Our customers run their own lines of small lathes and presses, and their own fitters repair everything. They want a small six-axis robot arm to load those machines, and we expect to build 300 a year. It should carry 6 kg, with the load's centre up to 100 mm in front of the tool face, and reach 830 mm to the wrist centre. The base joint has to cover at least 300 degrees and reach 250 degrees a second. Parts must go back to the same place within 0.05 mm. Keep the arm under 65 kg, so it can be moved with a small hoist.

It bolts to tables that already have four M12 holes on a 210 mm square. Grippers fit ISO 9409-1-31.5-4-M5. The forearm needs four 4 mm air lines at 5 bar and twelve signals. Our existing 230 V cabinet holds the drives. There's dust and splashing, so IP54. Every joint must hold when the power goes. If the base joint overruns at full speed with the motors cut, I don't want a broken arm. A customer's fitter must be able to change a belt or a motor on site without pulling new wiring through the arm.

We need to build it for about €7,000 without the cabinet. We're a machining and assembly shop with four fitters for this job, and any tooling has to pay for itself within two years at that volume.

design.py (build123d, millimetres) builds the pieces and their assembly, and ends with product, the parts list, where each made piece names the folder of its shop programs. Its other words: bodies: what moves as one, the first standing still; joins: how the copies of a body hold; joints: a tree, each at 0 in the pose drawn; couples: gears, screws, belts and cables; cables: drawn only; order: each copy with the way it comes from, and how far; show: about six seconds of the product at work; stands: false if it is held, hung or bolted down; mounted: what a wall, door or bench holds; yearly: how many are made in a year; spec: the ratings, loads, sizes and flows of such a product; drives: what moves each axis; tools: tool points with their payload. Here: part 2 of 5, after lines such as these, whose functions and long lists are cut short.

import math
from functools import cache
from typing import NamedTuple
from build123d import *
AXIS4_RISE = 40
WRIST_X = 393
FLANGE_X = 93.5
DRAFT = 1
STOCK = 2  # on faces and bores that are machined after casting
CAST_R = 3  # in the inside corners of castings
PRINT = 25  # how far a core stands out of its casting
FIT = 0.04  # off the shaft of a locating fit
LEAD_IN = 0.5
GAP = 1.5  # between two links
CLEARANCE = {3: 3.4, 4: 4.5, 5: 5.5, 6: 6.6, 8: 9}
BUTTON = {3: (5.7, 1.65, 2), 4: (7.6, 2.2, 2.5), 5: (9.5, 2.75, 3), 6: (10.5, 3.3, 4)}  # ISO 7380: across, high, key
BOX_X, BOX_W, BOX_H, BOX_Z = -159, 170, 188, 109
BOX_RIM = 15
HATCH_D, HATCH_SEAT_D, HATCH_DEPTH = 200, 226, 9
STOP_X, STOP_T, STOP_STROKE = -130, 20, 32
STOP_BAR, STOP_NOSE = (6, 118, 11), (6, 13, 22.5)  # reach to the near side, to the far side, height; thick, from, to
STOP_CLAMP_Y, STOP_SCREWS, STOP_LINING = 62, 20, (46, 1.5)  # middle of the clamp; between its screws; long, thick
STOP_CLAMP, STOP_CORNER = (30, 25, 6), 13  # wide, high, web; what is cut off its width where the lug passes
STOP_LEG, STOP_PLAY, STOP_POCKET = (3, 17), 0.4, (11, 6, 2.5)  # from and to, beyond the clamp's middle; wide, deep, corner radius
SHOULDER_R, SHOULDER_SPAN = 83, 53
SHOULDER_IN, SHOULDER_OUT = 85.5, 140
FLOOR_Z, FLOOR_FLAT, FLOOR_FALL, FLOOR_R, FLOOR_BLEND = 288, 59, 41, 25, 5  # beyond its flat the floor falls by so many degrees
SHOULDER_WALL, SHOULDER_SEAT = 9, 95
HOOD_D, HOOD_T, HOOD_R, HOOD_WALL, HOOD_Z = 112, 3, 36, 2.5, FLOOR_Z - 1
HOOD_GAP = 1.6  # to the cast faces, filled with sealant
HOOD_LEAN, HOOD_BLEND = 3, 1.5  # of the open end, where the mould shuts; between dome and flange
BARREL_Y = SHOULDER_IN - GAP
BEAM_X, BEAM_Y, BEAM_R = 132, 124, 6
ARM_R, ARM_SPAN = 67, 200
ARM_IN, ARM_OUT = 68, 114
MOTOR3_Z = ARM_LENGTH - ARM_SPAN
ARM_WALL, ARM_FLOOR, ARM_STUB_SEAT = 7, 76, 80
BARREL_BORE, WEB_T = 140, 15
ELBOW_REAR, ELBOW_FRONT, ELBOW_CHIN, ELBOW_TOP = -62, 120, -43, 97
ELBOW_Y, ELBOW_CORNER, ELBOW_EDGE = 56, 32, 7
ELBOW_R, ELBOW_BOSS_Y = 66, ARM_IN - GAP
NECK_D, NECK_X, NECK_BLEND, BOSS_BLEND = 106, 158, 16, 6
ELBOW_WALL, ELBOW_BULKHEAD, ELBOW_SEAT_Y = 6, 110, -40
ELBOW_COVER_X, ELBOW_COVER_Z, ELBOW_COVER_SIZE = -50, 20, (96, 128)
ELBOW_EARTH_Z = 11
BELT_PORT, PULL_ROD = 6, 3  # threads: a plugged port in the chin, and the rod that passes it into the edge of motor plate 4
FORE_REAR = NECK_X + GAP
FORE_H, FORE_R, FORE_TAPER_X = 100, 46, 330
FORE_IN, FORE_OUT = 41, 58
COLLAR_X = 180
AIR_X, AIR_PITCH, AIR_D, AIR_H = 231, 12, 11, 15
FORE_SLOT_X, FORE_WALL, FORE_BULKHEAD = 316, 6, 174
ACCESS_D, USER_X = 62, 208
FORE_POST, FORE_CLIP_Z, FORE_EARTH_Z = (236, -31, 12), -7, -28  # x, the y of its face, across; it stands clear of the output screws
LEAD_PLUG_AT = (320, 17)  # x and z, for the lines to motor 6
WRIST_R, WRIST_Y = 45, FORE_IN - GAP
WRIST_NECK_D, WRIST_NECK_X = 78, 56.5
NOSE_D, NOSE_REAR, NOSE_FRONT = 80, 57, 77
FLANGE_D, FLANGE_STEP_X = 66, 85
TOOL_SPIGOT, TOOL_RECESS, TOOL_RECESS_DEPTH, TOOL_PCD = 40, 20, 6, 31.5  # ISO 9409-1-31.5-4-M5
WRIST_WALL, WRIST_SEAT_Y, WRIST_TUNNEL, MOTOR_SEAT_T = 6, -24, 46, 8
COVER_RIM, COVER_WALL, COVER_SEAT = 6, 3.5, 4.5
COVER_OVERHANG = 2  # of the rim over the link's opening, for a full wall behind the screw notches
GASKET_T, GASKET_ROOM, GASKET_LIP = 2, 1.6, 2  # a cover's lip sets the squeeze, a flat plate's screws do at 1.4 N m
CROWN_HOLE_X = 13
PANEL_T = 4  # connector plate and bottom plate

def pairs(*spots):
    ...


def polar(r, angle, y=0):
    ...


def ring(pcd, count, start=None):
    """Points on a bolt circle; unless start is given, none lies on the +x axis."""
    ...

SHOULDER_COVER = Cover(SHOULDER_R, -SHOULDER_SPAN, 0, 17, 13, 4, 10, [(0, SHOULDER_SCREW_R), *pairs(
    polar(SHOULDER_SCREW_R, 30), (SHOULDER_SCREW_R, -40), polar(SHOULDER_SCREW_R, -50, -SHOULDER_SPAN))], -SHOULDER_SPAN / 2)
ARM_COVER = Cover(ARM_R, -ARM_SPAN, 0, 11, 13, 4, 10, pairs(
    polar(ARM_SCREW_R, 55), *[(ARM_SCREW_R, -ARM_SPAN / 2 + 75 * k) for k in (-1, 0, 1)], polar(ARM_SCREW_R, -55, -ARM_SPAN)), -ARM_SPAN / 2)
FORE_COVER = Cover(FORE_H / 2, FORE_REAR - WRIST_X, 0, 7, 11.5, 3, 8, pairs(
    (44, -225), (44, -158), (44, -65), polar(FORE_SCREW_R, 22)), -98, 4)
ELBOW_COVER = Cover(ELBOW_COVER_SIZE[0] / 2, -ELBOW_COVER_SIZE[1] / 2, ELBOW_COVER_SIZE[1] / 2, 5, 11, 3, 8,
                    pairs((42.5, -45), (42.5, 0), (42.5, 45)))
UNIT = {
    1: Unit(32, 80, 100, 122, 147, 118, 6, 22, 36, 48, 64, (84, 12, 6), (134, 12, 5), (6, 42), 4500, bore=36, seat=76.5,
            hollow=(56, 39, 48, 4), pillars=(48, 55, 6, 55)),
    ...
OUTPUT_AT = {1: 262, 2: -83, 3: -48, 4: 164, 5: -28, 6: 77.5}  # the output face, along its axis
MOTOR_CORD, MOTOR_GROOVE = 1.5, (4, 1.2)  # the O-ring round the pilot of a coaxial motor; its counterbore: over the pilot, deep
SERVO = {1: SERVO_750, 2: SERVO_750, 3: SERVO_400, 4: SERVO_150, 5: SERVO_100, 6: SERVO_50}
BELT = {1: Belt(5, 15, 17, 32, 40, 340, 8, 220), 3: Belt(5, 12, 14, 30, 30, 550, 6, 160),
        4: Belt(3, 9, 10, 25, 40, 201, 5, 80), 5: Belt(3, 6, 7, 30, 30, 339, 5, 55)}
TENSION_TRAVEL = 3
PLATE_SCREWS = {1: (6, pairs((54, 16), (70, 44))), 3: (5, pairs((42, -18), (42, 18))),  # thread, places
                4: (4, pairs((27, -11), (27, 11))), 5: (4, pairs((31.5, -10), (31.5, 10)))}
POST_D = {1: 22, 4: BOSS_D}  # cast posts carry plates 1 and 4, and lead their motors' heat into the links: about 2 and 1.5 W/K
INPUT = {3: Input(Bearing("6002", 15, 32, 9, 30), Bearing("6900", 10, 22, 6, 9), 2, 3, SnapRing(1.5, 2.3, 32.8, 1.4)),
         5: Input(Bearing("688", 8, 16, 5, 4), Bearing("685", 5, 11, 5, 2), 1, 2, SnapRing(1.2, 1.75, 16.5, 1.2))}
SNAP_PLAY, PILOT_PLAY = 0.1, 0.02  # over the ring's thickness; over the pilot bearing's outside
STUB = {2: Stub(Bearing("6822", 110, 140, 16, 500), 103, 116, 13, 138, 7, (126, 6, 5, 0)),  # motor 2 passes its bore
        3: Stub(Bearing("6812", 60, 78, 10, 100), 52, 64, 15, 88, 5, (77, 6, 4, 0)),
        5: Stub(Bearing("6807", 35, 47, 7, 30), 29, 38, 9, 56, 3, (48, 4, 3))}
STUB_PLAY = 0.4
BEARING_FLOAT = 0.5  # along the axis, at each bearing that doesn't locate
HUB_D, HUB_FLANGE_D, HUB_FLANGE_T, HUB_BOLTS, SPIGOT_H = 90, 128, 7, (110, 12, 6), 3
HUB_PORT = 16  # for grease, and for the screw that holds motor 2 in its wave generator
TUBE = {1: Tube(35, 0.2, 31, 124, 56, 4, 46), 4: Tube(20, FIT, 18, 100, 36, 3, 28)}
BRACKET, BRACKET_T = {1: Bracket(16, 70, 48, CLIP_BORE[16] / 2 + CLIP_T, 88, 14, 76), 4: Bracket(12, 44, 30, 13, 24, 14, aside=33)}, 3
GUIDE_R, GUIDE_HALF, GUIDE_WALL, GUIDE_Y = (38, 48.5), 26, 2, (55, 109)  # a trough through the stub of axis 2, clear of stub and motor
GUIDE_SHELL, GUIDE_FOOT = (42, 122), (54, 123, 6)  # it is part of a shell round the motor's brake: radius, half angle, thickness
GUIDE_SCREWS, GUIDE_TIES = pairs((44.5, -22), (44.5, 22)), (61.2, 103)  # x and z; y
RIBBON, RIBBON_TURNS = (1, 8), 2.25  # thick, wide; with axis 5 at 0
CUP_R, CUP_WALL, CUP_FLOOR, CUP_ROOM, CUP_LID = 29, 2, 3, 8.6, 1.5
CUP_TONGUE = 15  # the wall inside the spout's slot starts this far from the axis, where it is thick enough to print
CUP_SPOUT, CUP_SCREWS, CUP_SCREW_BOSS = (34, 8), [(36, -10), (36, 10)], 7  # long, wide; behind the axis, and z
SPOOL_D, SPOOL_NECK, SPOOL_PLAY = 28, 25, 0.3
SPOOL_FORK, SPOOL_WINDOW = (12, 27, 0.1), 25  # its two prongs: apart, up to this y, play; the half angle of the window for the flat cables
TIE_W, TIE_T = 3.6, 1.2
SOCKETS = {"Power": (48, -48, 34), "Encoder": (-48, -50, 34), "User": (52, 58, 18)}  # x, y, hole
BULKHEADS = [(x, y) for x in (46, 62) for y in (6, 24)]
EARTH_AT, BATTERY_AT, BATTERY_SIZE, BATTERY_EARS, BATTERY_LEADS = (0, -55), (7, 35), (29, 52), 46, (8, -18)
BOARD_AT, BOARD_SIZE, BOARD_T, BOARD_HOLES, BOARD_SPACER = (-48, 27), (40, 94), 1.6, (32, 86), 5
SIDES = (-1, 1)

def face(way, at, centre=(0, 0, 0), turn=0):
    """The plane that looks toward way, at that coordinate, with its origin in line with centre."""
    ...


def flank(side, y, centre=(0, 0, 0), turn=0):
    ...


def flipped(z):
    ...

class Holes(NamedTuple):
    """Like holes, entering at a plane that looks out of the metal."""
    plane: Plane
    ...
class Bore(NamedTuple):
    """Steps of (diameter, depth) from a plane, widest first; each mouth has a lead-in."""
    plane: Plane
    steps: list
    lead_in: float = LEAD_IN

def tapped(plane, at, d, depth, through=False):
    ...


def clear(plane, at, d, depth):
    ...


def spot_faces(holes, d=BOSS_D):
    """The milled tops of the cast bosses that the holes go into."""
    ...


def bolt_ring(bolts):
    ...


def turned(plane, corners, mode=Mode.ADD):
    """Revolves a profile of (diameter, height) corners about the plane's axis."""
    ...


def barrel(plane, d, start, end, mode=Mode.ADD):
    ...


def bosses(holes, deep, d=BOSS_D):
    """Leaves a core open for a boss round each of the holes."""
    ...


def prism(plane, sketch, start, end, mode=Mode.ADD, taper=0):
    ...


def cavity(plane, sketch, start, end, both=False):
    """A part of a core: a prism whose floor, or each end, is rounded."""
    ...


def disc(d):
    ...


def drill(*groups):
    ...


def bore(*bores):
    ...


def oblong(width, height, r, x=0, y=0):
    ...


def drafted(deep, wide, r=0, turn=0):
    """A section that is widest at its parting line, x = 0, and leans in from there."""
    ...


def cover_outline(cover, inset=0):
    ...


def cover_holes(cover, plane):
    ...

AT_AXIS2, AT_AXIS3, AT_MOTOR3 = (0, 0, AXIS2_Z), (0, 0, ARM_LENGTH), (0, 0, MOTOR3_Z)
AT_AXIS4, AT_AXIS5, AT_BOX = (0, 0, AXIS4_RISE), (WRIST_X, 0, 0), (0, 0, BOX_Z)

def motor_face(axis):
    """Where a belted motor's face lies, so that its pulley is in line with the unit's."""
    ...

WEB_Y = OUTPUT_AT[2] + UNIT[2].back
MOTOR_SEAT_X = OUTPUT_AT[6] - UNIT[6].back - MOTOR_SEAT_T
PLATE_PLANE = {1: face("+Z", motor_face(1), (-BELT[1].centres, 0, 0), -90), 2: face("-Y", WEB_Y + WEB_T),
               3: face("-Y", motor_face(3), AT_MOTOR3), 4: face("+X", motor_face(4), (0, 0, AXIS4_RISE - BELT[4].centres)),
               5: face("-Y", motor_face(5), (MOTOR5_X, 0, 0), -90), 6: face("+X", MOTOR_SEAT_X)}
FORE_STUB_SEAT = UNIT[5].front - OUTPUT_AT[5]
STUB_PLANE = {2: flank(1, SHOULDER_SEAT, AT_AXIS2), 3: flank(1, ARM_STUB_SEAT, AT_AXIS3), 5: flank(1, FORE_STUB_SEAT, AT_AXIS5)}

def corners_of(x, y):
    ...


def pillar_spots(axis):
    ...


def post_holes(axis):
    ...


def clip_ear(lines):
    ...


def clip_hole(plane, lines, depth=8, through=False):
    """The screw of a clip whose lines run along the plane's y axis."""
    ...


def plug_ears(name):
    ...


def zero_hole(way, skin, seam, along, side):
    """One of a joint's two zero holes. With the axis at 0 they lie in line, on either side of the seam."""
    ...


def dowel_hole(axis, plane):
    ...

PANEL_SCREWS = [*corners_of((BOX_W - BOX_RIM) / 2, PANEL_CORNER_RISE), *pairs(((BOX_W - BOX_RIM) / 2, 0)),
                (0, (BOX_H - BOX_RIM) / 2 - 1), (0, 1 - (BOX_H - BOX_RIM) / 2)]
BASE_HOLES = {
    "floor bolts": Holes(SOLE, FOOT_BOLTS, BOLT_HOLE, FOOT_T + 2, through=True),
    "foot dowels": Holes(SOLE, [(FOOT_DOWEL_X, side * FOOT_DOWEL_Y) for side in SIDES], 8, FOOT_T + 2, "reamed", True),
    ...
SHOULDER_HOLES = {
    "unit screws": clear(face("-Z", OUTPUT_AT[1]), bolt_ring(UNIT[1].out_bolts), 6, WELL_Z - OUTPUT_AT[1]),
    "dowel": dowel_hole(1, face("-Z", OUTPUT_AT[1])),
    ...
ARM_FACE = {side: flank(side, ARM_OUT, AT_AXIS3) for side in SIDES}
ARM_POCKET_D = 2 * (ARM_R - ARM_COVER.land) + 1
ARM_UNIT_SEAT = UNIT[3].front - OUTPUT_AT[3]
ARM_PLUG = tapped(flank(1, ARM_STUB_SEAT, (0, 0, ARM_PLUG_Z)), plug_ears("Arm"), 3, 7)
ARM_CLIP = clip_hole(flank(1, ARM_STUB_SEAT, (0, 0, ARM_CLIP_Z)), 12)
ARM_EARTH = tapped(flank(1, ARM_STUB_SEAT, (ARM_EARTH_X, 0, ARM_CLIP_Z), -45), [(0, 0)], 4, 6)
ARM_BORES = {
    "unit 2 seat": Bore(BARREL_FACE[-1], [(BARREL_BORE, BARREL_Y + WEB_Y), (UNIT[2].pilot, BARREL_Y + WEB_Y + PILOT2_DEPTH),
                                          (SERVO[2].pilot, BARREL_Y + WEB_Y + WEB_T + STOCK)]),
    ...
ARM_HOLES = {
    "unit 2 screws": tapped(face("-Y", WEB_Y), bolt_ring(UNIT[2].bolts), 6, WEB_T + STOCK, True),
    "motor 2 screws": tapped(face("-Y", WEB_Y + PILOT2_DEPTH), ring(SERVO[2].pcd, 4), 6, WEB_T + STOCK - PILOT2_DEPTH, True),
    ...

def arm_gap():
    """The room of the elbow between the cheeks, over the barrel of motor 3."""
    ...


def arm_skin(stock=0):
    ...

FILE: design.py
@cache
def arm_room():
    axle, motor, inner_r = face("+Y", 0, turn=90), face("+Y", 0, AT_MOTOR3, 90), ARM_R - ARM_COVER.land
    web, bearing = WEB_Y + WEB_T + STOCK, SHOULDER_SEAT - STUB[2].reach
    with BuildPart() as room:
        prism(Plane.XY, oblong(BEAM_X - 2 * ARM_WALL, BEAM_Y - 2 * ARM_WALL - 1, 6), 0, MOTOR3_Z)
        barrel(axle, 2 * SHOULDER_R - 2, -BARREL_Y, web, Mode.SUBTRACT)
        turned(axle, [(0, -BARREL_Y - PRINT), (BARREL_BORE - 2 * STOCK, -BARREL_Y - PRINT), (BARREL_BORE - 2 * STOCK, WEB_Y - STOCK),
                      (SERVO[2].pilot - 2 * STOCK, WEB_Y - STOCK), (SERVO[2].pilot - 2 * STOCK, web), (2 * (SHOULDER_R - ARM_WALL), web),
                      (2 * (SHOULDER_R - ARM_WALL), bearing - 10), (STUB[2].bearing.outer - 10, bearing - 6),
                      (STUB[2].bearing.outer - 10, BARREL_Y + PRINT), (0, BARREL_Y + PRINT)])
        for side in SIDES:
            cavity(ARM_FACE[side], cover_outline(ARM_COVER, ARM_COVER.land), ARM_FLOOR - ARM_OUT, PRINT)
        for centre, seat in ((AT_AXIS3, ARM_UNIT_SEAT), (AT_MOTOR3, -motor_face(3))):
            barrel(flank(-1, 0, centre, 90), ARM_POCKET_D - 0.5, ARM_IN, seat + STOCK, Mode.SUBTRACT)
        barrel(flank(1, 0, AT_AXIS3), STUB[3].flange + 4, ARM_IN, ARM_STUB_SEAT + STOCK, Mode.SUBTRACT)
        barrel(motor, 2 * inner_r - 1, -ARM_IN - 4, ARM_FLOOR + 5)
        for holes in (ARM_PLUG, ARM_CLIP, ARM_EARTH):
            bosses(holes, ARM_STUB_SEAT - ARM_IN)
        prism(motor, oblong(SERVO[3].frame + 8, SERVO[3].frame + 4, 8), -ARM_OUT, 0)
        for side, d in ((-1, UNIT[3].body), (1, STUB[3].pilot)):
            barrel(flank(side, 0, AT_AXIS3), d - 2 * STOCK, ARM_IN - 5, ARM_OUT)
    return room.part


def make_upper_arm():
    with BuildPart() as arm:
        add(arm_skin())
        add(arm_gap(), mode=Mode.SUBTRACT)
        add(arm_room(), mode=Mode.SUBTRACT)
        bore(*ARM_BORES.values())
        drill(*ARM_HOLES.values())
    return arm.part


# ================================================================ elbow
ELBOW_FACE = {side: flank(side, ELBOW_BOSS_Y) for side in SIDES}
NECK, ELBOW_HATCH = face("+X", NECK_X, AT_AXIS4), face("-X", ELBOW_COVER_X, (0, 0, ELBOW_COVER_Z))
ELBOW_POCKET_Y = UNIT[3].stand - OUTPUT_AT[3] - 1
UNIT4_SEAT_X = OUTPUT_AT[4] - UNIT[4].back
ELBOW_HATCH_W = ELBOW_COVER_SIZE[0] + 1
ELBOW_EARTH = face("+Y", ELBOW_SEAT_Y, (0, 0, ELBOW_EARTH_Z), 90)
ELBOW_BORES = {
    "unit 3 pilot": Bore(ELBOW_FACE[-1], [(UNIT[3].body + 2, ELBOW_BOSS_Y - ELBOW_POCKET_Y), (UNIT[3].output, ELBOW_BOSS_Y + OUTPUT_AT[3])]),
    "bearing seat": Bore(ELBOW_FACE[1], [(STUB[3].bearing.seat, ELBOW_BOSS_Y - ARM_STUB_SEAT + STUB[3].reach)]),
    "screw seat": Bore(face("+Y", ELBOW_SEAT_Y + STOCK), [(UNIT[3].out_bolts[0] + 14, STOCK)], 0),
    "unit 4 seat": Bore(NECK, [(UNIT[4].flange + 1, NECK_X - UNIT4_SEAT_X), (UNIT[4].pilot, NECK_X - ELBOW_BULKHEAD)]),
}
ELBOW_HOLES = {
    "unit 3 screws": clear(face("-Y", OUTPUT_AT[3]), bolt_ring(UNIT[3].out_bolts), 6, ELBOW_SEAT_Y - OUTPUT_AT[3]),
    "dowel": dowel_hole(3, face("-Y", OUTPUT_AT[3]))._replace(depth=ELBOW_SEAT_Y - OUTPUT_AT[3], through=True),
    "unit 4 screws": tapped(face("+X", UNIT4_SEAT_X, AT_AXIS4), bolt_ring(UNIT[4].bolts), 4, 7.5),
    "earth screw": tapped(face("-Y", OUTPUT_AT[3], ELBOW_EARTH.origin), [(0, 0)], 4, ELBOW_SEAT_Y - OUTPUT_AT[3], True),
    "post seats": spot_faces(post_holes(4), POST_D[4]),
    "post screws": post_holes(4),
    "belt port": tapped(face("-Z", ELBOW_CHIN, (motor_face(4) + BELT[4].plate / 2, 0, 0)), [(0, 0)], BELT_PORT, ELBOW_WALL + 1, True),
    "zero hole 3": zero_hole("-X", 1 - ELBOW_R, (0, ELBOW_BOSS_Y + GAP / 2, 0), "+Y", -1),
    "zero hole 4": zero_hole("-Z", AXIS4_RISE - NECK_D / 2, (NECK_X + GAP / 2, 0, 0), "+X", -1),
    "cover screws": cover_holes(ELBOW_COVER, ELBOW_HATCH),
}


def elbow_profile(inset, rear, front):
    with BuildSketch() as profile:
        Polygon((rear, ELBOW_CHIN + inset), (front, ELBOW_CHIN + inset), (front, ELBOW_TOP - inset), (rear, ELBOW_TOP - inset), align=None)
        fillet(profile.vertices().group_by(Axis.X)[0].sort_by(Axis.Y)[-1], ELBOW_CORNER + ELBOW_REAR - rear)
        fillet(profile.vertices().group_by(Axis.Y)[0].sort_by(Axis.X)[0], ELBOW_CORNER + ELBOW_REAR - rear - 4)
        if inset:
            fillet(profile.vertices().group_by(Axis.X)[-1], CAST_R + 1)
    return profile.sketch


def boss_blend(side):
    """The fillet between a boss of axis 3 and the block's side. It starts a little inside both, and runs out where the side ends."""
    plane, sunk = flank(side, ELBOW_Y, turn=90), 0.1
    foot = ELBOW_R - ELBOW_BOSS_Y * math.tan(math.radians(DRAFT)) - sunk
    with BuildPart() as blend:
        with BuildSketch(Plane(plane.origin, plane.x_dir, -plane.y_dir)) as section:
            with Locations((foot + BOSS_BLEND, BOSS_BLEND - sunk)):
                Rectangle(BOSS_BLEND + 2, BOSS_BLEND + 1, align=Align.MAX)
                Circle(BOSS_BLEND, mode=Mode.SUBTRACT)
        revolve(section.sketch, Axis(plane.origin, plane.z_dir))
        side_face = Plane.XZ.offset(-side * (ELBOW_Y - 1)) * elbow_profile(ELBOW_EDGE, ELBOW_REAR + ELBOW_EDGE, ELBOW_FRONT)
        extrude(side_face, BOSS_BLEND + 1, dir=plane.z_dir, taper=25, mode=Mode.INTERSECT)
    return blend.part


@cache
def elbow_skin(stock=0):
    lean = (ELBOW_BOSS_Y + stock) * math.tan(math.radians(DRAFT))
    with BuildPart() as skin:
        extrude(Plane.XZ * elbow_profile(0, ELBOW_REAR, NECK_X), ELBOW_Y, both=True, taper=DRAFT)
        fillet([e for end in (0, -1) for e in skin.faces().sort_by(Axis.Y)[end].edges() if e.center().X < ELBOW_FRONT], ELBOW_EDGE)
        with BuildSketch(Plane.XZ) as waist:  # the block flows into the round neck
            with Locations((ELBOW_FRONT, AXIS4_RISE + NECK_D / 2)):
                Rectangle(NECK_D, NECK_D, align=Align.MIN)
            fillet(waist.vertices().sort_by_distance((0, 0))[0], NECK_BLEND)
        revolve(waist.sketch, Axis(AT_AXIS4, (1, 0, 0)), mode=Mode.SUBTRACT)
        fillet([e for e in skin.edges(Select.NEW) if e.center().X < ELBOW_FRONT + NECK_BLEND + 2], ELBOW_EDGE - 1)
        barrel(face("+X", 0, AT_AXIS4, 90), NECK_D, NECK_X - 5, NECK_X + stock)
        turned(face("+Y", 0, turn=90), [(0, -ELBOW_BOSS_Y - stock), (2 * (ELBOW_R - lean), -ELBOW_BOSS_Y - stock), (2 * ELBOW_R, 0),
                                        (2 * (ELBOW_R - lean), ELBOW_BOSS_Y + stock), (0, ELBOW_BOSS_Y + stock)])
        add([boss_blend(side) for side in SIDES])
    return skin.part


@cache
def elbow_room():
    axle, inside = face("+Y", 0, turn=90), ELBOW_Y - ELBOW_WALL - 1
    with BuildPart() as room:
        cavity(Plane.XZ, elbow_profile(ELBOW_WALL + 1, ELBOW_COVER_X + 11, ELBOW_BULKHEAD).fuse(disc(2 * (ELBOW_R - ELBOW_WALL - 1))), -inside, inside, True)
        prism(ELBOW_HATCH, oblong(3 * ELBOW_R, 3 * ELBOW_TOP, 0), -11, PRINT, Mode.SUBTRACT)
        barrel(axle, UNIT[3].body + 16, -ELBOW_Y, ELBOW_SEAT_Y + STOCK, Mode.SUBTRACT)
        prism(ELBOW_HATCH, drafted(2 * (ELBOW_COVER.half - ELBOW_COVER.land), 2 * (ELBOW_COVER.end - ELBOW_COVER.land) + 2, 6), -40, PRINT + 12)
        barrel(axle, STUB[3].bearing.outer - 6, 0, ELBOW_BOSS_Y + PRINT)
        bosses(post_holes(4), ELBOW_FRONT - post_holes(4).plane.origin.X, POST_D[4])
        turned(face("+X", 0, AT_AXIS4, 90), [(0, 0), (UNIT[4].pilot - 2 * STOCK, 0), (UNIT[4].pilot - 2 * STOCK, UNIT4_SEAT_X + STOCK),
                                             (UNIT[4].flange - 3, UNIT4_SEAT_X + STOCK), (UNIT[4].flange - 3, NECK_X + PRINT), (0, NECK_X + PRINT)])
    return room.part


def make_elbow():
    with BuildPart() as elbow:
        add(elbow_skin())
        add(elbow_room(), mode=Mode.SUBTRACT)
        prism(ELBOW_HATCH, oblong(ELBOW_HATCH_W, 3 * ELBOW_TOP, 0), 0, PRINT, Mode.SUBTRACT)
        bore(*ELBOW_BORES.values())
        drill(*ELBOW_HOLES.values())
    return elbow.part


# ================================================================ forearm
FORE_FACE = {side: flank(side, FORE_OUT, AT_AXIS5, 90 * side) for side in SIDES}
FORE_BACK, FORE_TOP = face("-X", FORE_REAR), face("+Z", FORE_H / 2 - 0.5)
AIR_SPOTS = [(AIR_X, AIR_PITCH * (k - 1.5)) for k in range(4)]
FORE_POCKET_D = UNIT[5].flange + 1
MOTOR5_PAD = (40, 25, 10)  # long, from the axis, thick
FORE_CLIP = clip_hole(flank(1, FORE_POST[1], (FORE_POST[0] - clip_ear(10), 0, FORE_CLIP_Z), 180), 10)
FORE_EARTH = tapped(flank(1, FORE_POST[1], (FORE_POST[0], 0, FORE_EARTH_Z), 90), [(0, 0)], 4, 6)
FORE_FLOOR = FORE_STUB_SEAT + STOCK
LEAD_PLUG = tapped(flank(1, FORE_FLOOR, (LEAD_PLUG_AT[0], 0, LEAD_PLUG_AT[1]), 90), plug_ears("Wrist"), 3, 4.5)
CASSETTE_HOLES = tapped(STUB_PLANE[5], CUP_SCREWS, 3, FORE_STUB_SEAT - FORE_IN, True)
FORE_BORES = {
    "unit 4 pilot": Bore(FORE_BACK, [(UNIT[4].output, OUTPUT_AT[4] - FORE_REAR), (TUBE[4].d, FORE_BULKHEAD - FORE_REAR)]),
    "unit 5 seat": Bore(FORE_FACE[-1], [(FORE_POCKET_D, FORE_OUT - FORE_STUB_SEAT), (UNIT[5].body, FORE_OUT - FORE_IN)]),
    "stub face": Bore(STUB_PLANE[5].offset(STOCK), [(STUB[5].flange + 4, STOCK)], 0),
    "stub seat": Bore(STUB_PLANE[5], [(STUB[5].pilot, FORE_STUB_SEAT - FORE_IN)]),
}
FORE_HOLES = {
    "unit 4 screws": clear(face("-X", OUTPUT_AT[4]), bolt_ring(UNIT[4].out_bolts), 4, FORE_BULKHEAD - OUTPUT_AT[4]),
    "dowel": dowel_hole(4, face("-X", OUTPUT_AT[4])),
    "tube screws": tapped(face("-X", OUTPUT_AT[4]), TUBE[4].screws, 3, FORE_BULKHEAD - OUTPUT_AT[4], True),
    "clip seat": spot_faces(FORE_CLIP, FORE_POST[2]),
    "clip screw": FORE_CLIP,
    "earth seat": spot_faces(FORE_EARTH, FORE_POST[2]),
    "earth screw": FORE_EARTH,
    "lead plug screws": LEAD_PLUG,
    "cassette seats": spot_faces(CASSETTE_HOLES, CUP_SCREW_BOSS - 1),
    "cassette screws": CASSETTE_HOLES,
    "zero hole 4": zero_hole("-Z", -NECK_D / 2, (FORE_REAR - GAP / 2, 0, 0), "+X", 1),
    "zero hole 5": zero_hole("-Z", -FORE_R, (WRIST_X, FORE_IN - GAP / 2, 0), "+Y", 1),
    "unit 5 screws": tapped(flank(-1, FORE_STUB_SEAT, AT_AXIS5), bolt_ring(UNIT[5].bolts), 3, FORE_STUB_SEAT - FORE_IN, True),
    "motor plate screws": tapped(PLATE_PLANE[5], PLATE_SCREWS[5][1], 4, MOTOR5_PAD[2], True),
    "stub screws": tapped(STUB_PLANE[5], bolt_ring(STUB[5].bolts), 3, FORE_STUB_SEAT - FORE_IN, True),
    "near cover screws": cover_holes(FORE_COVER, FORE_FACE[-1]),
    "far cover screws": cover_holes(FORE_COVER, FORE_FACE[1]),
    "air seats": Holes(FORE_TOP, AIR_SPOTS, AIR_D, 0, "flat", above=1),
    "air fittings": tapped(FORE_TOP, AIR_SPOTS, 6, FORE_WALL, True),
    "user seat": Holes(FORE_TOP, [(USER_X, 0)], 21, 0, "flat", above=1),
    "user socket": tapped(FORE_TOP, [(USER_X, 0)], 16, FORE_WALL, True),
}


@cache
def fore_gap():
    """The slot in which the wrist swings."""
    with BuildPart() as gap:
        prism(Plane.XY, oblong(200, 2 * FORE_IN, 5, FORE_SLOT_X + 100), -FORE_H, FORE_H)
    return gap.part


@cache
def fore_skin(stock=0):
    with BuildPart() as skin:
        prism(FORE_FACE[-1], cover_outline(FORE_COVER), -2 * FORE_OUT - stock, stock)
        turned(face("+X", 0), [(0, FORE_REAR - stock), (NECK_D, FORE_REAR - stock), (NECK_D, COLLAR_X - 4), (FORE_H - 4, COLLAR_X + 2), (0, COLLAR_X + 2)])
    return skin.part


@cache
def fore_room():
    near, belly = FORE_FACE[-1], FORE_SLOT_X - FORE_WALL
    floor, (pad_length, pad_from, pad_t) = FORE_FLOOR, MOTOR5_PAD
    with BuildPart() as room:
        prism(near, cover_outline(FORE_COVER, FORE_COVER.land), -2 * FORE_OUT - PRINT, PRINT)
        prism(Plane.XY, oblong(200, 2 * floor, 5, belly + 100), -FORE_H, FORE_H, Mode.SUBTRACT)
        cavity(Plane.YZ, oblong(2 * floor - 4, FORE_H - 2 * FORE_WALL, 5), COLLAR_X + 6, belly, True)
        for side in SIDES:
            prism(PLATE_PLANE[5], oblong(40, pad_length, 4, side * (pad_from + 20)), -pad_t, STOCK, Mode.SUBTRACT)
        for holes in (FORE_CLIP, FORE_EARTH):
            bosses(holes, 14, FORE_POST[2])
        prism(flank(1, FORE_POST[1], (FORE_POST[0], 0, FORE_CLIP_Z - FORE_H / 4)), oblong(FORE_POST[2] - 2, FORE_H / 2, 0), -13, -STOCK, Mode.SUBTRACT)
        barrel(Plane.YZ, ACCESS_D, belly - 5, FORE_SLOT_X + 5)
        for side, d in ((-1, UNIT[5].body), (1, STUB[5].pilot)):
            barrel(flank(side, 0, AT_AXIS5), d - 2 * STOCK, FORE_IN - 5, FORE_OUT)
    return room.part


def motor5_seat():
    return oblong(2 * (FORE_H / 2 - FORE_COVER.land) + 1, MOTOR5_PAD[0] + 14, 6)


def make_forearm():
    with BuildPart() as forearm:
        add(fore_skin())
        add(fore_gap(), mode=Mode.SUBTRACT)
        add(fore_room(), mode=Mode.SUBTRACT)
        prism(PLATE_PLANE[5], motor5_seat(), 0, FORE_OUT, Mode.SUBTRACT)
        bore(*FORE_BORES.values())
        drill(*FORE_HOLES.values())
    return forearm.part


# ================================================================ wrist
WRIST_FACE = {side: flank(side, WRIST_Y) for side in SIDES}
WRIST_NECK = face("+X", WRIST_NECK_X)
WRIST_BORES = {
    "unit 5 pilot": Bore(WRIST_FACE[-1], [(UNIT[5].body + 2, WRIST_Y + OUTPUT_AT[5] - UNIT[5].stand + 0.5), (UNIT[5].output, WRIST_Y + OUTPUT_AT[5])]),
    "bearing seat": Bore(WRIST_FACE[1], [(STUB[5].bearing.seat, WRIST_Y - FORE_STUB_SEAT + STUB[5].reach)]),
    "screw seat": Bore(face("+Y", WRIST_SEAT_Y + STOCK), [(UNIT[5].out_bolts[0] + 14, STOCK)], 0),
    "motor seat": Bore(WRIST_NECK, [(UNIT[6].body, WRIST_NECK_X - MOTOR_SEAT_X)]),
}
WRIST_HOLES = {
    "unit 5 screws": clear(face("-Y", OUTPUT_AT[5]), bolt_ring(UNIT[5].out_bolts), 3, WRIST_SEAT_Y - OUTPUT_AT[5]),
    "dowel": dowel_hole(5, face("-Y", OUTPUT_AT[5]))._replace(depth=WRIST_SEAT_Y - OUTPUT_AT[5], through=True),
    "zero hole": zero_hole("-Z", -WRIST_R, (0, WRIST_Y + GAP / 2, 0), "+Y", -1),
    "nose screws": tapped(face("+X", MOTOR_SEAT_X), bolt_ring(UNIT[6].bolts), 3, 7.5),
}


@cache
def wrist_skin(stock=0):
    with BuildPart() as skin:
        barrel(face("+Y", 0, turn=180), 2 * WRIST_R, -WRIST_Y - stock, WRIST_Y + stock)
        barrel(face("+X", 0), WRIST_NECK_D, 0, WRIST_NECK_X + stock)
    return skin.part

@cache
def wrist_room():
    axle = face("+Y", 0)
    with BuildPart() as room:
        cavity(axle, disc(2 * (WRIST_R - WRIST_WALL)), WRIST_SEAT_Y + STOCK, WRIST_Y - 14, True)
        prism(Plane.YZ, drafted(WRIST_TUNNEL, WRIST_TUNNEL, 8, 90), 0, WRIST_NECK_X)
        barrel(Plane.YZ, UNIT[6].body - 2 * STOCK, MOTOR_SEAT_X + STOCK, WRIST_NECK_X + PRINT)
        barrel(axle, STUB[5].bearing.outer - 4, 0, WRIST_Y + PRINT)
    return room.part


def make_wrist():
    with BuildPart() as wrist:
        add(wrist_skin())
        add(wrist_room(), mode=Mode.SUBTRACT)
        bore(*WRIST_BORES.values())
        drill(*WRIST_HOLES.values())
    return wrist.part


# ================================================================ covers and gaskets
def crown_height(cover, x):
    r = (cover.half ** 2 + cover.rise ** 2) / (2 * cover.rise)
    return COVER_RIM + cover.rise - r + math.sqrt(r ** 2 - x ** 2)


def crown(cover, drop, bottom):
    """All that lies under the cover's crown, lowered by drop: a cylinder along the spine, with spherical ends."""
    wide = cover.half + 3
    with BuildSketch(Plane.XZ) as half:
        with BuildLine():
            top = [(x, crown_height(cover, x) - drop) for x in (wide, wide / 2, 0)]
            ThreePointArc(*top)
            Polyline(top[2], (0, bottom - 9), (wide, bottom - 9), top[0])
        make_face()
    with BuildSketch(Plane.XZ) as whole:
        with BuildLine():
            top = [(x, crown_height(cover, x) - drop) for x in (wide, 0, -wide)]
            ThreePointArc(*top)
            Polyline(top[2], (-wide, bottom - 9), (wide, bottom - 9), top[0])
        make_face()
    start = cover.start - (3 if cover in (FORE_COVER, ELBOW_COVER) else 0)
    end = cover.end + (3 if cover is ELBOW_COVER else 0)
    with BuildPart() as body:
        extrude(Pos(0, start) * whole.sketch, end - start, dir=(0, 1, 0))
        if cover is not ELBOW_COVER:
            revolve(half.sketch, Axis.Z, 180)
        if start == cover.start:
            revolve(Pos(0, start) * half.sketch, Axis((0, start, 0), (0, 0, -1)), 180)
    return body.part


def crown_holes(cover):
    top = crown_height(cover, CROWN_HOLE_X)
    return Holes(Plane.XY.offset(top), pairs((CROWN_HOLE_X, cover.crown_holes)), 4, cover.crown_boss, "tapped", True, 1)


def notch_way(cover, spot):
    """The direction in which a screw's notch runs out through the rim."""
    return Vector(spot[0], spot[1] - min(max(spot[1], cover.start), cover.end)).normalized()


def notch(cover, spot):
    with BuildSketch() as outline:
        SlotCenterPoint(Vector(spot) + notch_way(cover, spot) * cover.notch / 2, spot, cover.notch)
    return outline.sketch


def crown_edges(body):
    """Where the sides meet the crown."""
    return [e for f in body.faces() if abs(f.normal_at().Z) < 0.1 for e in f.edges() if min((e @ 0).Z, (e @ 1).Z) > 1]


def cover_hollow(cover, stock=0):
    with BuildPart() as hollow:
        prism(Plane.XY, cover_outline(cover, cover.land + COVER_OVERHANG), -stock, 40, taper=3)
        add(crown(cover, COVER_WALL, -stock), mode=Mode.INTERSECT)
        fillet(crown_edges(hollow), 2)
        if cover.crown_holes:
            for place in crown_holes(cover).places():
                turned(Plane(place), [(0, -cover.crown_boss), (9, -cover.crown_boss), (11, 0), (0, 0)], Mode.SUBTRACT)
    return hollow.part


def cover_casting(cover, stock=0):
    with BuildPart() as shell:
        prism(Plane.XY, cover_outline(cover), 0, 40, taper=2)
        add(crown(cover, 0, 0), mode=Mode.INTERSECT)
        fillet(crown_edges(shell), 1.5)
        if stock:
            extrude(shell.faces().sort_by(Axis.Z)[0], stock, taper=2)
        add(cover_hollow(cover, stock), mode=Mode.SUBTRACT)
    return shell.part


def cover_piece(cover):
    with BuildPart() as piece:
        add(cover_casting(cover))
        prism(Plane.XY, cover_outline(cover, GASKET_LIP), 0, GASKET_ROOM, Mode.SUBTRACT)
        with BuildSketch(Plane.XY.offset(COVER_SEAT)):
            add([notch(cover, spot) for spot in cover.screws])
        extrude(amount=COVER_RIM + cover.rise, mode=Mode.SUBTRACT)
        drill(clear(Plane.XY.offset(COVER_SEAT), cover.screws, cover.screw, COVER_SEAT))
        if cover.crown_holes:
            drill(crown_holes(cover))
    return piece.part


def make_shoulder_cover():
    return cover_piece(SHOULDER_COVER)


def make_arm_cover():
    return cover_piece(ARM_COVER)


# The end screws of axis 5's pulleys run closer to the crown than a cast face holds, so they get spot faces
FORE_COVER_RELIEF = Holes(face("-Z", COVER_RIM + FORE_COVER.rise - COVER_WALL + 1), [(0, 0), (0, BELT[5].centres)], 14, 0, "flat", above=2)


def make_forearm_cover():
    with BuildPart() as cover:
        add(cover_piece(FORE_COVER))
        drill(FORE_COVER_RELIEF)
    return cover.part


def make_elbow_cover():
    return cover_piece(ELBOW_COVER)


def gasket_piece(cover):
    with BuildPart() as gasket:
        with BuildSketch():
            add(cover_outline(cover, GASKET_LIP + 0.2))
            add(cover_outline(cover, cover.land), mode=Mode.SUBTRACT)
            for spot in cover.screws:
                SlotCenterPoint(Vector(spot) + notch_way(cover, spot) * cover.notch / 2, spot, CLEARANCE[cover.screw], mode=Mode.SUBTRACT)
        extrude(amount=GASKET_T)
    return gasket.part


def make_shoulder_gasket():
    return gasket_piece(SHOULDER_COVER)


def make_arm_gasket():
    return gasket_piece(ARM_COVER)


def make_forearm_gasket():
    return gasket_piece(FORE_COVER)


def make_elbow_gasket():
    return gasket_piece(ELBOW_COVER)


HOOD_LENGTH = SHOULDER_IN - HOOD_GAP


def hood_dome(r, beyond=0):
    """A quarter of a ball that runs on as a tunnel to the cable window."""
    with BuildPart() as dome:
        with BuildSketch():
            with BuildLine():
                RadiusArc((0, -r), (r, 0), -r)
                Polyline((r, 0), (r, HOOD_LENGTH + beyond), (0, HOOD_LENGTH + beyond), (0, -r))
            make_face()
        revolve(axis=Axis.Y, revolution_arc=-180)
        split(bisect_by=Plane((0, HOOD_LENGTH + beyond, 0), (1, 0, 0), (0, -1, -math.tan(math.radians(HOOD_LEAN)))))
    return dome.part


def within_fork(gap):
    """Keeps what lies between the shoulder's cheeks and over its floor, gap clear of both."""
    prism(Plane.YZ, oblong(2 * (SHOULDER_IN - gap), 100, FLOOR_BLEND - gap, 0, 50 + FLOOR_Z - HOOD_Z + gap), -HOOD_D, HOOD_D, Mode.INTERSECT)


def hood_bead():
    """The sealant round the hood's flange, under its walls and over its end."""
    with BuildPart() as taken:
        add(hood_dome(HOOD_R + HOOD_GAP))
        within_fork(HOOD_GAP)
        barrel(Plane.XY, HOOD_D, 0, HOOD_T)
    with BuildPart() as bead:
        add(hood_dome(HOOD_R, 3 * HOOD_GAP))
        within_fork(0)
        add([hood_dome(HOOD_R - HOOD_WALL, 4 * HOOD_GAP), taken.part], mode=Mode.SUBTRACT)
        turned(Plane.XY, [(HOOD_D, 0), (HOOD_D + 2, 0), (HOOD_D + 2, FLOOR_Z - HOOD_Z + 0.5), (HOOD_D, FLOOR_Z - HOOD_Z + HOOD_GAP - 0.2)])
    return bead.part


def make_cable_hood():
    with BuildPart() as hood:
        add(hood_dome(HOOD_R))
        within_fork(HOOD_GAP)
        barrel(Plane.XY, HOOD_D, 0, HOOD_T)
        fillet([e for e in hood.edges(Select.NEW) if abs(e.center().Z - HOOD_T) < 0.01], HOOD_BLEND)
        add(hood_dome(HOOD_R - HOOD_WALL, 1), mode=Mode.SUBTRACT)
        fillet([e for e in hood.faces().sort_by(Axis.Z)[0].edges() if e.distance_to((0, 0, 0)) < HOOD_R], HOOD_WALL - 0.5)
        drill(clear(Plane.XY.offset(HOOD_T), SHOULDER_HOLES["hood screws"].at, 3, HOOD_T))
    return hood.part


# ================================================================ hubs, stubs and the nose
def top_holes(z, bolts, depth):
    return clear(Plane.XY.offset(z), bolt_ring(bolts), bolts[2], depth)


def lathe_piece(corners, *holes):
    with BuildPart() as piece:
        turned(Plane.XY, corners)
        drill(*holes)
    return piece.part


def shaft_end(d, z, way=1):
    """The corners of a lead-in at the end z of a shaft that runs on toward way."""
    return [(d - 2 * LEAD_IN, z), (d, z + way * LEAD_IN)]


HUB_LENGTH = SHOULDER_SEAT + OUTPUT_AT[2]
HUB_PROFILE = [(0, -HUB_LENGTH - SPIGOT_H), *shaft_end(UNIT[2].bore - FIT, -HUB_LENGTH - SPIGOT_H), (UNIT[2].bore - FIT, -HUB_LENGTH),
               *shaft_end(HUB_D - FIT, -HUB_LENGTH), (HUB_D - FIT, 0), (HUB_FLANGE_D, 0), *shaft_end(HUB_FLANGE_D, HUB_FLANGE_T, -1)[::-1], (0, HUB_FLANGE_T)]
HUB_HOLES = [top_holes(HUB_FLANGE_T, HUB_BOLTS, HUB_FLANGE_T), top_holes(HUB_FLANGE_T, UNIT[2].out_bolts, HUB_FLANGE_T + HUB_LENGTH),
             dowel_hole(2, Plane.XY.offset(HUB_FLANGE_T))._replace(depth=HUB_FLANGE_T + HUB_LENGTH, through=True),
             tapped(Plane.XY.offset(HUB_FLANGE_T), [(0, 0)], HUB_PORT, HUB_FLANGE_T + HUB_LENGTH + SPIGOT_H, True)]


def make_drive_hub():
    return lathe_piece(HUB_PROFILE, *HUB_HOLES)


def stub_profile(stub):
    end, journal, pilot = -stub.reach - 1, stub.bearing.inner - FIT / 4, stub.pilot - STUB_PLAY
    shoulder = BEARING_FLOAT - stub.length
    return [(stub.bore, end + LEAD_IN), (stub.bore + 2 * LEAD_IN, end), *shaft_end(journal, end), (journal, shoulder),
            *shaft_end(pilot, shoulder), (pilot, 0), (stub.flange, 0),
            *shaft_end(stub.flange, stub.flange_t, -1)[::-1], (stub.bore + 3, stub.flange_t), (stub.bore, stub.flange_t - 1.5)]


def stub_holes(stub):
    return [top_holes(stub.flange_t, stub.bolts, stub.flange_t)]


def make_shoulder_stub():
    return lathe_piece(stub_profile(STUB[2]), *stub_holes(STUB[2]))


def make_elbow_stub():
    return lathe_piece(stub_profile(STUB[3]), *stub_holes(STUB[3]))


def make_wrist_stub():
    return lathe_piece(stub_profile(STUB[5]), *stub_holes(STUB[5]))


def input_cover_profile(axis):
    """The cover's spigot goes into the toothed ring; z = 0 is the unit's back."""
    unit, (bearing, _, lip, flange, _), (collar, reach) = UNIT[axis], INPUT[axis], INPUT[axis].collar
    low, hole = -unit.recess, math.ceil(bearing.lands[1])
    top, boss = low + bearing.width + lip, bearing.outer + 8
    return [(bearing.seat, low - reach + 0.3), (bearing.seat + 0.6, low - reach), (collar, low - reach), (collar, low),
            *shaft_end(unit.ring_bore - FIT, low), (unit.ring_bore - FIT, 0),
            (unit.flange, 0), (unit.flange, flange), (boss, flange), (boss, top), (hole, top), (hole, top - lip), (bearing.seat, top - lip)]


def snap_groove(axis):
    """Diameter, from and to."""
    snap, low = INPUT[axis].snap, -UNIT[axis].recess
    return snap.groove, low - snap.t - SNAP_PLAY, low


def input_cover_holes(axis):
    return top_holes(INPUT[axis].flange, UNIT[axis].bolts, INPUT[axis].flange)


def input_cover(axis):
    with BuildPart() as cover:
        turned(Plane.XY, input_cover_profile(axis))
        barrel(Plane.XY, *snap_groove(axis), Mode.SUBTRACT)
        drill(input_cover_holes(axis))
    return cover.part


def make_input_cover_3():
    return input_cover(3)


def make_input_cover_5():
    return input_cover(5)


def tube_profile(tube):
    d, t = tube.d - tube.play, tube.flange_t
    return [(tube.bore, -tube.length), *shaft_end(d, -tube.length), (d, 0), (tube.flange, 0), (tube.flange, t), (tube.bore + t, t), (tube.bore, t / 2)]


def tube_holes(tube):
    return clear(Plane.XY.offset(tube.flange_t), tube.screws, 3, tube.flange_t)


def make_base_cable_tube():
    return lathe_piece(tube_profile(TUBE[1]), tube_holes(TUBE[1]))


def make_elbow_cable_tube():
    return lathe_piece(tube_profile(TUBE[4]), tube_holes(TUBE[4]))


PILOT6_DEPTH = UNIT[6].end - UNIT[6].back + 0.5
MOTOR_SEAT_PROFILE = [(SERVO[6].pilot, MOTOR_GROOVE[1]), *[(SERVO[6].pilot + MOTOR_GROOVE[0], z) for z in (MOTOR_GROOVE[1], 0)],
                      *shaft_end(UNIT[6].body - FIT, 0), (UNIT[6].body - FIT, MOTOR_SEAT_T),
                      (UNIT[6].pilot + 2 * LEAD_IN, MOTOR_SEAT_T), (UNIT[6].pilot, MOTOR_SEAT_T - LEAD_IN),
                      (UNIT[6].pilot, MOTOR_SEAT_T - PILOT6_DEPTH), (SERVO[6].pilot, MOTOR_SEAT_T - PILOT6_DEPTH)]
MOTOR_SEAT_HOLES = [clear(face("-Z", 0), bolt_ring(UNIT[6].bolts), 3, MOTOR_SEAT_T), tapped(face("-Z", 0), ring(SERVO[6].pcd, 4), 4, MOTOR_SEAT_T, True)]


def make_motor_seat():
    return lathe_piece(MOTOR_SEAT_PROFILE, *MOTOR_SEAT_HOLES)


NOSE_LIP_X = OUTPUT_AT[6] - UNIT[6].stand
NOSE_SCREW_X = NOSE_FRONT - 3.2
NOSE_PROFILE = [(UNIT[6].body + 0.1, NOSE_REAR + LEAD_IN), (UNIT[6].body + 1.1, NOSE_REAR), *shaft_end(NOSE_D, NOSE_REAR), (NOSE_D, NOSE_FRONT - 1.5),
                (NOSE_D - 3, NOSE_FRONT), (UNIT[6].output + 1, NOSE_FRONT), (UNIT[6].output + 1, NOSE_LIP_X), (UNIT[6].body + 0.1, NOSE_LIP_X)]
NOSE_HOLES = [Holes(Plane.XY.offset(NOSE_FRONT), bolt_ring(UNIT[6].bolts), 6, NOSE_FRONT - NOSE_SCREW_X, "flat"),
              top_holes(NOSE_SCREW_X, UNIT[6].bolts, NOSE_SCREW_X - NOSE_LIP_X)]
NOSE_SEAM = (0, 0, NOSE_FRONT - 0.5)
NOSE_ZERO = zero_hole("-Y", -NOSE_D / 2, NOSE_SEAM, "+Z", -1)


def make_nose_ring():
    return lathe_piece(NOSE_PROFILE, *NOSE_HOLES, NOSE_ZERO)


FLANGE_SCREW_X = FLANGE_STEP_X - 3.5
FLANGE_PROFILE = [(0, OUTPUT_AT[6] - SPIGOT_H), *shaft_end(UNIT[6].bore - FIT, OUTPUT_AT[6] - SPIGOT_H), (UNIT[6].bore - FIT, OUTPUT_AT[6]),
                  *shaft_end(FLANGE_D, OUTPUT_AT[6]), (FLANGE_D, FLANGE_STEP_X - 2.5), (FLANGE_D - 5, FLANGE_STEP_X), (TOOL_SPIGOT - 0.02, FLANGE_STEP_X),
                  *shaft_end(TOOL_SPIGOT - 0.02, FLANGE_X, -1)[::-1], (TOOL_RECESS + 2 * LEAD_IN, FLANGE_X), (TOOL_RECESS, FLANGE_X - LEAD_IN),
                  (TOOL_RECESS, FLANGE_X - TOOL_RECESS_DEPTH), (0, FLANGE_X - TOOL_RECESS_DEPTH)]
FLANGE_HOLES = [Holes(Plane.XY.offset(FLANGE_STEP_X), bolt_ring(UNIT[6].out_bolts), 6, FLANGE_STEP_X - FLANGE_SCREW_X, "flat"),
                top_holes(FLANGE_SCREW_X, UNIT[6].out_bolts, FLANGE_SCREW_X - OUTPUT_AT[6]),
                tapped(Plane.XY.offset(FLANGE_X), ring(TOOL_PCD, 4), 5, 9),
                Holes(Plane.XY.offset(FLANGE_X), [(0, TOOL_PCD / 2)], 5, 6, "reamed"),
                dowel_hole(6, face("-Z", OUTPUT_AT[6], turn=180))]
FLANGE_ZERO = zero_hole("-Y", -FLANGE_D / 2, NOSE_SEAM, "+Z", 1)


def make_tool_flange():
    return lathe_piece(FLANGE_PROFILE, *FLANGE_HOLES, FLANGE_ZERO)


# ================================================================ motor plates, all
PLATE_OUTLINE = {1: ([(42, -42), (58, -20), (82, 34), (82, 55)], 6),  # the +x half, and the corner radius
                 3: ([(34, -34), (48, -22), (48, 22), (34, 34)], 6),
                 4: ([(34, -21.5), (34, 21.5)], 4),
                 5: ([(37.5, -21.5), (37.5, 21.5)], 4)}
PLATE_EYE, PLATE_EYES = 4, {1: (50, -14), 3: (42, 0), 5: (31.5, 0)}  # for the spring balance that tensions the belt


def plate_holes(axis):
    """The motor's threads, and what the spring balance pulls by: two eyes, or a rod that is screwed into the edge, in line with the slots."""
    top, t, edge = Plane.XY.offset(BELT[axis].plate), BELT[axis].plate, PLATE_OUTLINE[axis][0][0][1]
    pull = (Holes(top, pairs(PLATE_EYES[axis]), PLATE_EYE, t, through=True) if axis in PLATE_EYES
            else tapped(face("-Y", edge, (0, 0, t / 2)), [(0, 0)], PULL_ROD, -edge - SERVO[axis].pilot / 2, True))
    return tapped(top, ring(SERVO[axis].pcd, 4), SERVO[axis].screw, t, True), pull


def plate_blank(axis):
    (half, r), (d, spots) = PLATE_OUTLINE[axis], PLATE_SCREWS[axis]
    with BuildSketch() as blank:
        Polygon(*half, *[(-x, y) for x, y in half[::-1]], align=None)
        fillet(blank.vertices(), r)
        Circle(SERVO[axis].pilot / 2 + 0.2, mode=Mode.SUBTRACT)
        with Locations(*spots):
            SlotCenterToCenter(TENSION_TRAVEL, CLEARANCE[d], rotation=90, mode=Mode.SUBTRACT)
    return blank.sketch


def motor_plate(axis):
    with BuildPart() as plate:
        extrude(plate_blank(axis), BELT[axis].plate, dir=(0, 0, 1))
        drill(*plate_holes(axis))
    return plate.part


def make_motor_plate_1():
    return motor_plate(1)


def make_motor_plate_3():
    return motor_plate(3)


def make_motor_plate_4():
    return motor_plate(4)


def make_motor_plate_5():
    return motor_plate(5)


# ================================================================ sheet pieces, all
def folded(path, t, width):
    """A strip along y whose middle follows path in x and z, bent at an inner radius of one thickness."""
    with BuildSketch(Plane.XZ) as section:
        with BuildLine():
            FilletPolyline(*path, radius=1.5 * t)
            offset(amount=t / 2, side=Side.BOTH, kind=Kind.ARC)
        make_face()
    extrude(section.sketch, width / 2, both=True)


def bracket_plane(axis, along):
    """The face of a bracket's leg that looks at the axis, with y toward the unit."""
    return face("-X", BRACKET[axis].inside, (0, 0, along), 180)


def bracket_clip_plane(axis):
    bracket = BRACKET[axis]
    return face("+X", bracket.inside + BRACKET_T, (0, bracket.aside, bracket.clip), 180) if bracket.aside else bracket_plane(axis, bracket.clip)


def bracket_screws(axis):
    return [(y, x) for x, y in pillar_spots(axis)]


def bracket_holes(axis):
    bracket = BRACKET[axis]
    plug = [tapped(bracket_plane(axis, bracket.plug), plug_ears("Base"), 3, BRACKET_T, True)] if bracket.plug else []
    return [clear(Plane.XY.offset(BRACKET_T), bracket_screws(axis), UNIT[axis].pillars[2], BRACKET_T),
            clip_hole(bracket_clip_plane(axis), bracket.lines, BRACKET_T, True), *plug]


def harness_bracket(axis):
    bracket, t = BRACKET[axis], BRACKET_T
    with BuildPart() as angle:
        folded([(bracket.foot, t / 2), (bracket.inside + t / 2, t / 2), (bracket.inside + t / 2, bracket.leg)], t, bracket.width)
        prism(Plane.XY, oblong(2 * bracket.foot, bracket.width, 4), 0, bracket.leg, Mode.INTERSECT)
        prism(Plane.YZ, oblong(bracket.width, 2 * bracket.leg, 4), 0, bracket.foot, Mode.INTERSECT)
        drill(*bracket_holes(axis))
    return angle.part


def make_harness_bracket():
    return harness_bracket(1)


def make_elbow_bracket():
    return harness_bracket(4)


STOP_TOP = face("+Y", STOP_BAR[2], (STOP_CLAMP_Y, 0, STOP_T / 2), 180)
STOP_SLOT = STOP_SCREWS + 2 * STOP_STROKE + CLEARANCE[6]
STOP_FACED_FROM = STOP_BAR[0] + 2


def stop_blank(stock=0):
    """The stop seen from the front, with stock on the two faces that slip."""
    (near, far, bar), (nose, root, top) = STOP_BAR, STOP_NOSE
    back = [(far, bar + stock), (STOP_FACED_FROM + 2 * stock, bar + stock), (STOP_FACED_FROM, bar)] if stock else [(far, bar)]
    half = [(nose / 2 + root - bar, bar), (nose / 2, root), (nose / 2, top)]
    with BuildSketch() as blank:
        Polygon((-near, -stock), (far, -stock), *back, *half, *[(-x, y) for x, y in half[::-1]], (-near, bar), align=None)
        fillet([v for v in blank.vertices() if abs(v.Y - root) < 0.1], 2)
    return blank.sketch


def make_stop_block():
    with BuildPart() as block:
        extrude(stop_blank(), STOP_T, dir=(0, 0, 1))
        prism(STOP_TOP, oblong(STOP_SLOT, CLEARANCE[6], 3), -STOP_BAR[2], 0, Mode.SUBTRACT)
    return block.part


def lining_blank():
    with BuildSketch() as blank:
        RectangleRounded(STOP_LINING[0], STOP_T, 2)
        with Locations(*pairs((STOP_SCREWS / 2, 0))):
            Circle(CLEARANCE[6] / 2, mode=Mode.SUBTRACT)
    return blank.sketch


def make_stop_lining():
    """Woven brake lining, a phenolic laminate. It is bonded on, so it slips on the bar and never on its back."""
    with BuildPart() as lining:
        extrude(lining_blank(), STOP_LINING[1])
    return lining.part


STOP_CLAMP_TOP = Plane.XY.offset(STOP_CLAMP[2])
STOP_CLAMP_HOLES = clear(STOP_CLAMP_TOP, pairs((STOP_SCREWS / 2, 0)), 6, STOP_CLAMP[2])
STOP_CLAMP_CUT = [(-STOP_LINING[0] / 2, STOP_CORNER - STOP_CLAMP[0] / 2), (STOP_LEG[0], -STOP_CLAMP[0] / 2)]


def make_stop_clamp():
    """A web over the upper lining, with a leg on each side of the bar."""
    (wide, high, web), (start, end), half = STOP_CLAMP, STOP_LEG, STOP_LINING[0] / 2
    with BuildPart() as clamp:
        with BuildSketch():
            Polygon(*STOP_CLAMP_CUT, (half, -wide / 2), (half, wide / 2), (-half, wide / 2), align=None)
        extrude(amount=web)
        with BuildSketch():
            with Locations(((start + end) / 2, 0)):
                Rectangle(end - start, wide)
                Rectangle(end - start, STOP_T + STOP_PLAY, mode=Mode.SUBTRACT)
        extrude(amount=web - high)
        drill(STOP_CLAMP_HOLES)
    return clamp.part


def hatch_blank(inset=0):
    with BuildSketch() as blank:
        Circle(HATCH_SEAT_D / 2 - 0.5 - inset)
        with Locations(*BASE_HOLES["hatch screws"].at):
            Circle(CLEARANCE[4] / 2, mode=Mode.SUBTRACT)
    return blank.sketch


def make_bottom_plate():
    with BuildPart() as plate:
        extrude(hatch_blank(), PANEL_T)
    return plate.part


def make_bottom_gasket():
    with BuildPart() as gasket:
        with BuildSketch():
            add(hatch_blank(0.5))
            Circle(HATCH_D / 2, mode=Mode.SUBTRACT)
        extrude(amount=GASKET_T)
    return gasket.part


def around(centre, spots):
    return [(centre[0] + x, centre[1] + y) for x, y in spots]


def socket_ears(hole):
    return corners_of(hole / 2, hole / 2)


PANEL_TOP = Plane.XY.offset(PANEL_T)
PANEL_HOLES = {
    "socket screws": tapped(PANEL_TOP, [p for x, y, hole in SOCKETS.values() for p in around((x, y), socket_ears(hole))], 3, PANEL_T, True),
    "board screws": tapped(PANEL_TOP, around(BOARD_AT, corners_of(BOARD_HOLES[0] / 2, BOARD_HOLES[1] / 2)), 3, PANEL_T, True),
    "battery screws": tapped(PANEL_TOP, around(BATTERY_AT, [(0, side * BATTERY_EARS / 2) for side in SIDES]), 3, PANEL_T, True),
    "earth screw": tapped(PANEL_TOP, [EARTH_AT], 4, PANEL_T, True),
    "bulkheads": tapped(PANEL_TOP, BULKHEADS, 10, PANEL_T, True),
}


def panel_outline(inset=0):
    with BuildSketch() as outline:
        RectangleRounded(BOX_W - 2 * inset, BOX_H - 2 - 2 * inset, 4)
        with Locations(*PANEL_SCREWS):
            Circle(CLEARANCE[4] / 2, mode=Mode.SUBTRACT)
    return outline.sketch


def panel_blank():
    with BuildSketch() as blank:
        add(panel_outline())
        for x, y, hole in SOCKETS.values():
            with Locations((x, y)):
                Circle(hole / 2 + 0.2, mode=Mode.SUBTRACT)
    return blank.sketch


def make_connector_plate():
    with BuildPart() as plate:
        extrude(panel_blank(), PANEL_T)
        drill(*PANEL_HOLES.values())
    return plate.part


def make_plate_gasket():
    with BuildPart() as gasket:
        with BuildSketch():
            add(panel_outline(1))
            RectangleRounded(BOX_W - 2 * BOX_RIM, BOX_H - 2 * BOX_RIM, 8, mode=Mode.SUBTRACT)
        extrude(amount=GASKET_T)
    return gasket.part


def make_junction_board():
    with BuildPart() as board:
        with BuildSketch():
            RectangleRounded(*BOARD_SIZE, 2)
            with GridLocations(*BOARD_HOLES, 2, 2):
                Circle(1.6, mode=Mode.SUBTRACT)
        extrude(amount=BOARD_T)
    return board.part


# ================================================================ the harness guide of axis 2
def sector(inner, outer, half):
    """A part of a ring that lies about the y axis."""
    with BuildSketch() as outline:
        Circle(outer)
        Circle(inner, mode=Mode.SUBTRACT)
        Polygon((0, 0), *[polar(2 * outer, 90 + half * k / 2) for k in range(-2, 3)], align=None, mode=Mode.INTERSECT)
    return outline.sketch


def make_harness_guide():
    """It turns with the upper arm. Its floor shields the lines from the motor's brake, over an air gap."""
    (inner, outer), (reach, half, t), length = GUIDE_R, GUIDE_FOOT, GUIDE_Y[1] - GUIDE_Y[0]
    with BuildPart() as guide:
        prism(Plane.XY, sector(inner, outer, GUIDE_HALF), 0, length)
        prism(Plane.XY, sector(inner, *GUIDE_SHELL), 0, length)
        with BuildSketch(Plane.YZ) as slope:  # the shell narrows from the foot to the trough's tip
            Polygon((-reach, t), (GUIDE_SCREWS[0][1], t), (GUIDE_SCREWS[-1][1], length), (-reach, length), align=None)
        extrude(slope.sketch, reach, both=True, mode=Mode.SUBTRACT)
        prism(Plane.XY, sector(inner, reach, half), 0, t)
        prism(Plane.XY, sector(inner + GUIDE_WALL, reach + 1, GUIDE_HALF - math.degrees(GUIDE_WALL / inner)), 0, length, Mode.SUBTRACT)
        slots = sector(inner - 1, outer, GUIDE_HALF + math.degrees((TIE_T + 0.5) / inner)) - sector(inner - 2, reach, GUIDE_HALF)
        for y in GUIDE_TIES:
            prism(Plane.XY.offset(y - GUIDE_Y[0]), slots, -0.2, TIE_W + 0.2, Mode.SUBTRACT)
        drill(clear(Plane.XY.offset(t), GUIDE_SCREWS, 4, t))
    return guide.part


# ================================================================ the cassette of axis 5
CUP_Y = FORE_STUB_SEAT + STUB[5].flange_t  # it lies on the stub's flange, which is z = 0 of all three pieces
CUP_TOP = CUP_FLOOR + CUP_ROOM
LID_R = CUP_R + CUP_WALL / 2
RIBBON_END = 360 * RIBBON_TURNS % 360 + SPOOL_WINDOW  # the middle of the spool's window, from the top toward the nose


def make_cassette_cup():
    """Its floor covers the stub's screws and its wall bears the unwound coil. The flat cables are potted in the slot of its spout."""
    stub, (long, wide), slot = STUB[5], CUP_SPOUT, 2 * RIBBON[0] + 0.4
    outside, skirt = 2 * (CUP_R + CUP_WALL), stub.flange + 2 * SPOOL_PLAY
    with BuildPart() as cup:
        barrel(Plane.XY, outside, 0, CUP_TOP + CUP_LID)
        turned(Plane.XY.offset(-2), washer_profile(skirt, skirt + 2.6, 2))
        prism(Plane.XY, oblong(long, wide, 0, long / 2, CUP_R + CUP_WALL - wide / 2), 0, CUP_TOP)
        x, y = CUP_SCREWS[1]
        prism(Plane.XY, oblong(x, 2 * y + CUP_SCREW_BOSS + 2, 4, (x + CUP_SCREW_BOSS + 2) / 2), 0, CUP_FLOOR)
        for spot in CUP_SCREWS:
            barrel(Plane.XY.shift_origin((*spot, 0)), CUP_SCREW_BOSS, -stub.flange_t, 0)
        bore(Bore(Plane.XY.offset(CUP_TOP + CUP_LID), [(2 * LID_R, CUP_LID), (2 * CUP_R, CUP_LID + CUP_ROOM), (SPOOL_NECK + 2 * SPOOL_PLAY, CUP_LID + CUP_TOP)], 0))
        prism(Plane.XY, oblong(long + 1, slot, 0, (long + 1) / 2, CUP_R - slot / 2), CUP_FLOOR, CUP_TOP, Mode.SUBTRACT)
        prism(Plane.XY, oblong(CUP_TONGUE, wide, 0, CUP_TONGUE / 2, CUP_R - wide / 2), CUP_FLOOR, CUP_TOP, Mode.SUBTRACT)
        drill(Holes(flipped(0), bolt_ring(stub.bolts), BUTTON[3][0] + 1.3, BUTTON[3][1] + 0.35, "flat"),
              clear(Plane.XY.offset(CUP_FLOOR), CUP_SCREWS, 3, CUP_FLOOR + stub.flange_t))
    return cup.part


def make_cassette_lid():
    return lathe_piece([(0, CUP_TOP), (2 * LID_R - SPOOL_PLAY, CUP_TOP), (2 * LID_R - SPOOL_PLAY, CUP_TOP + CUP_LID), (0, CUP_TOP + CUP_LID)])
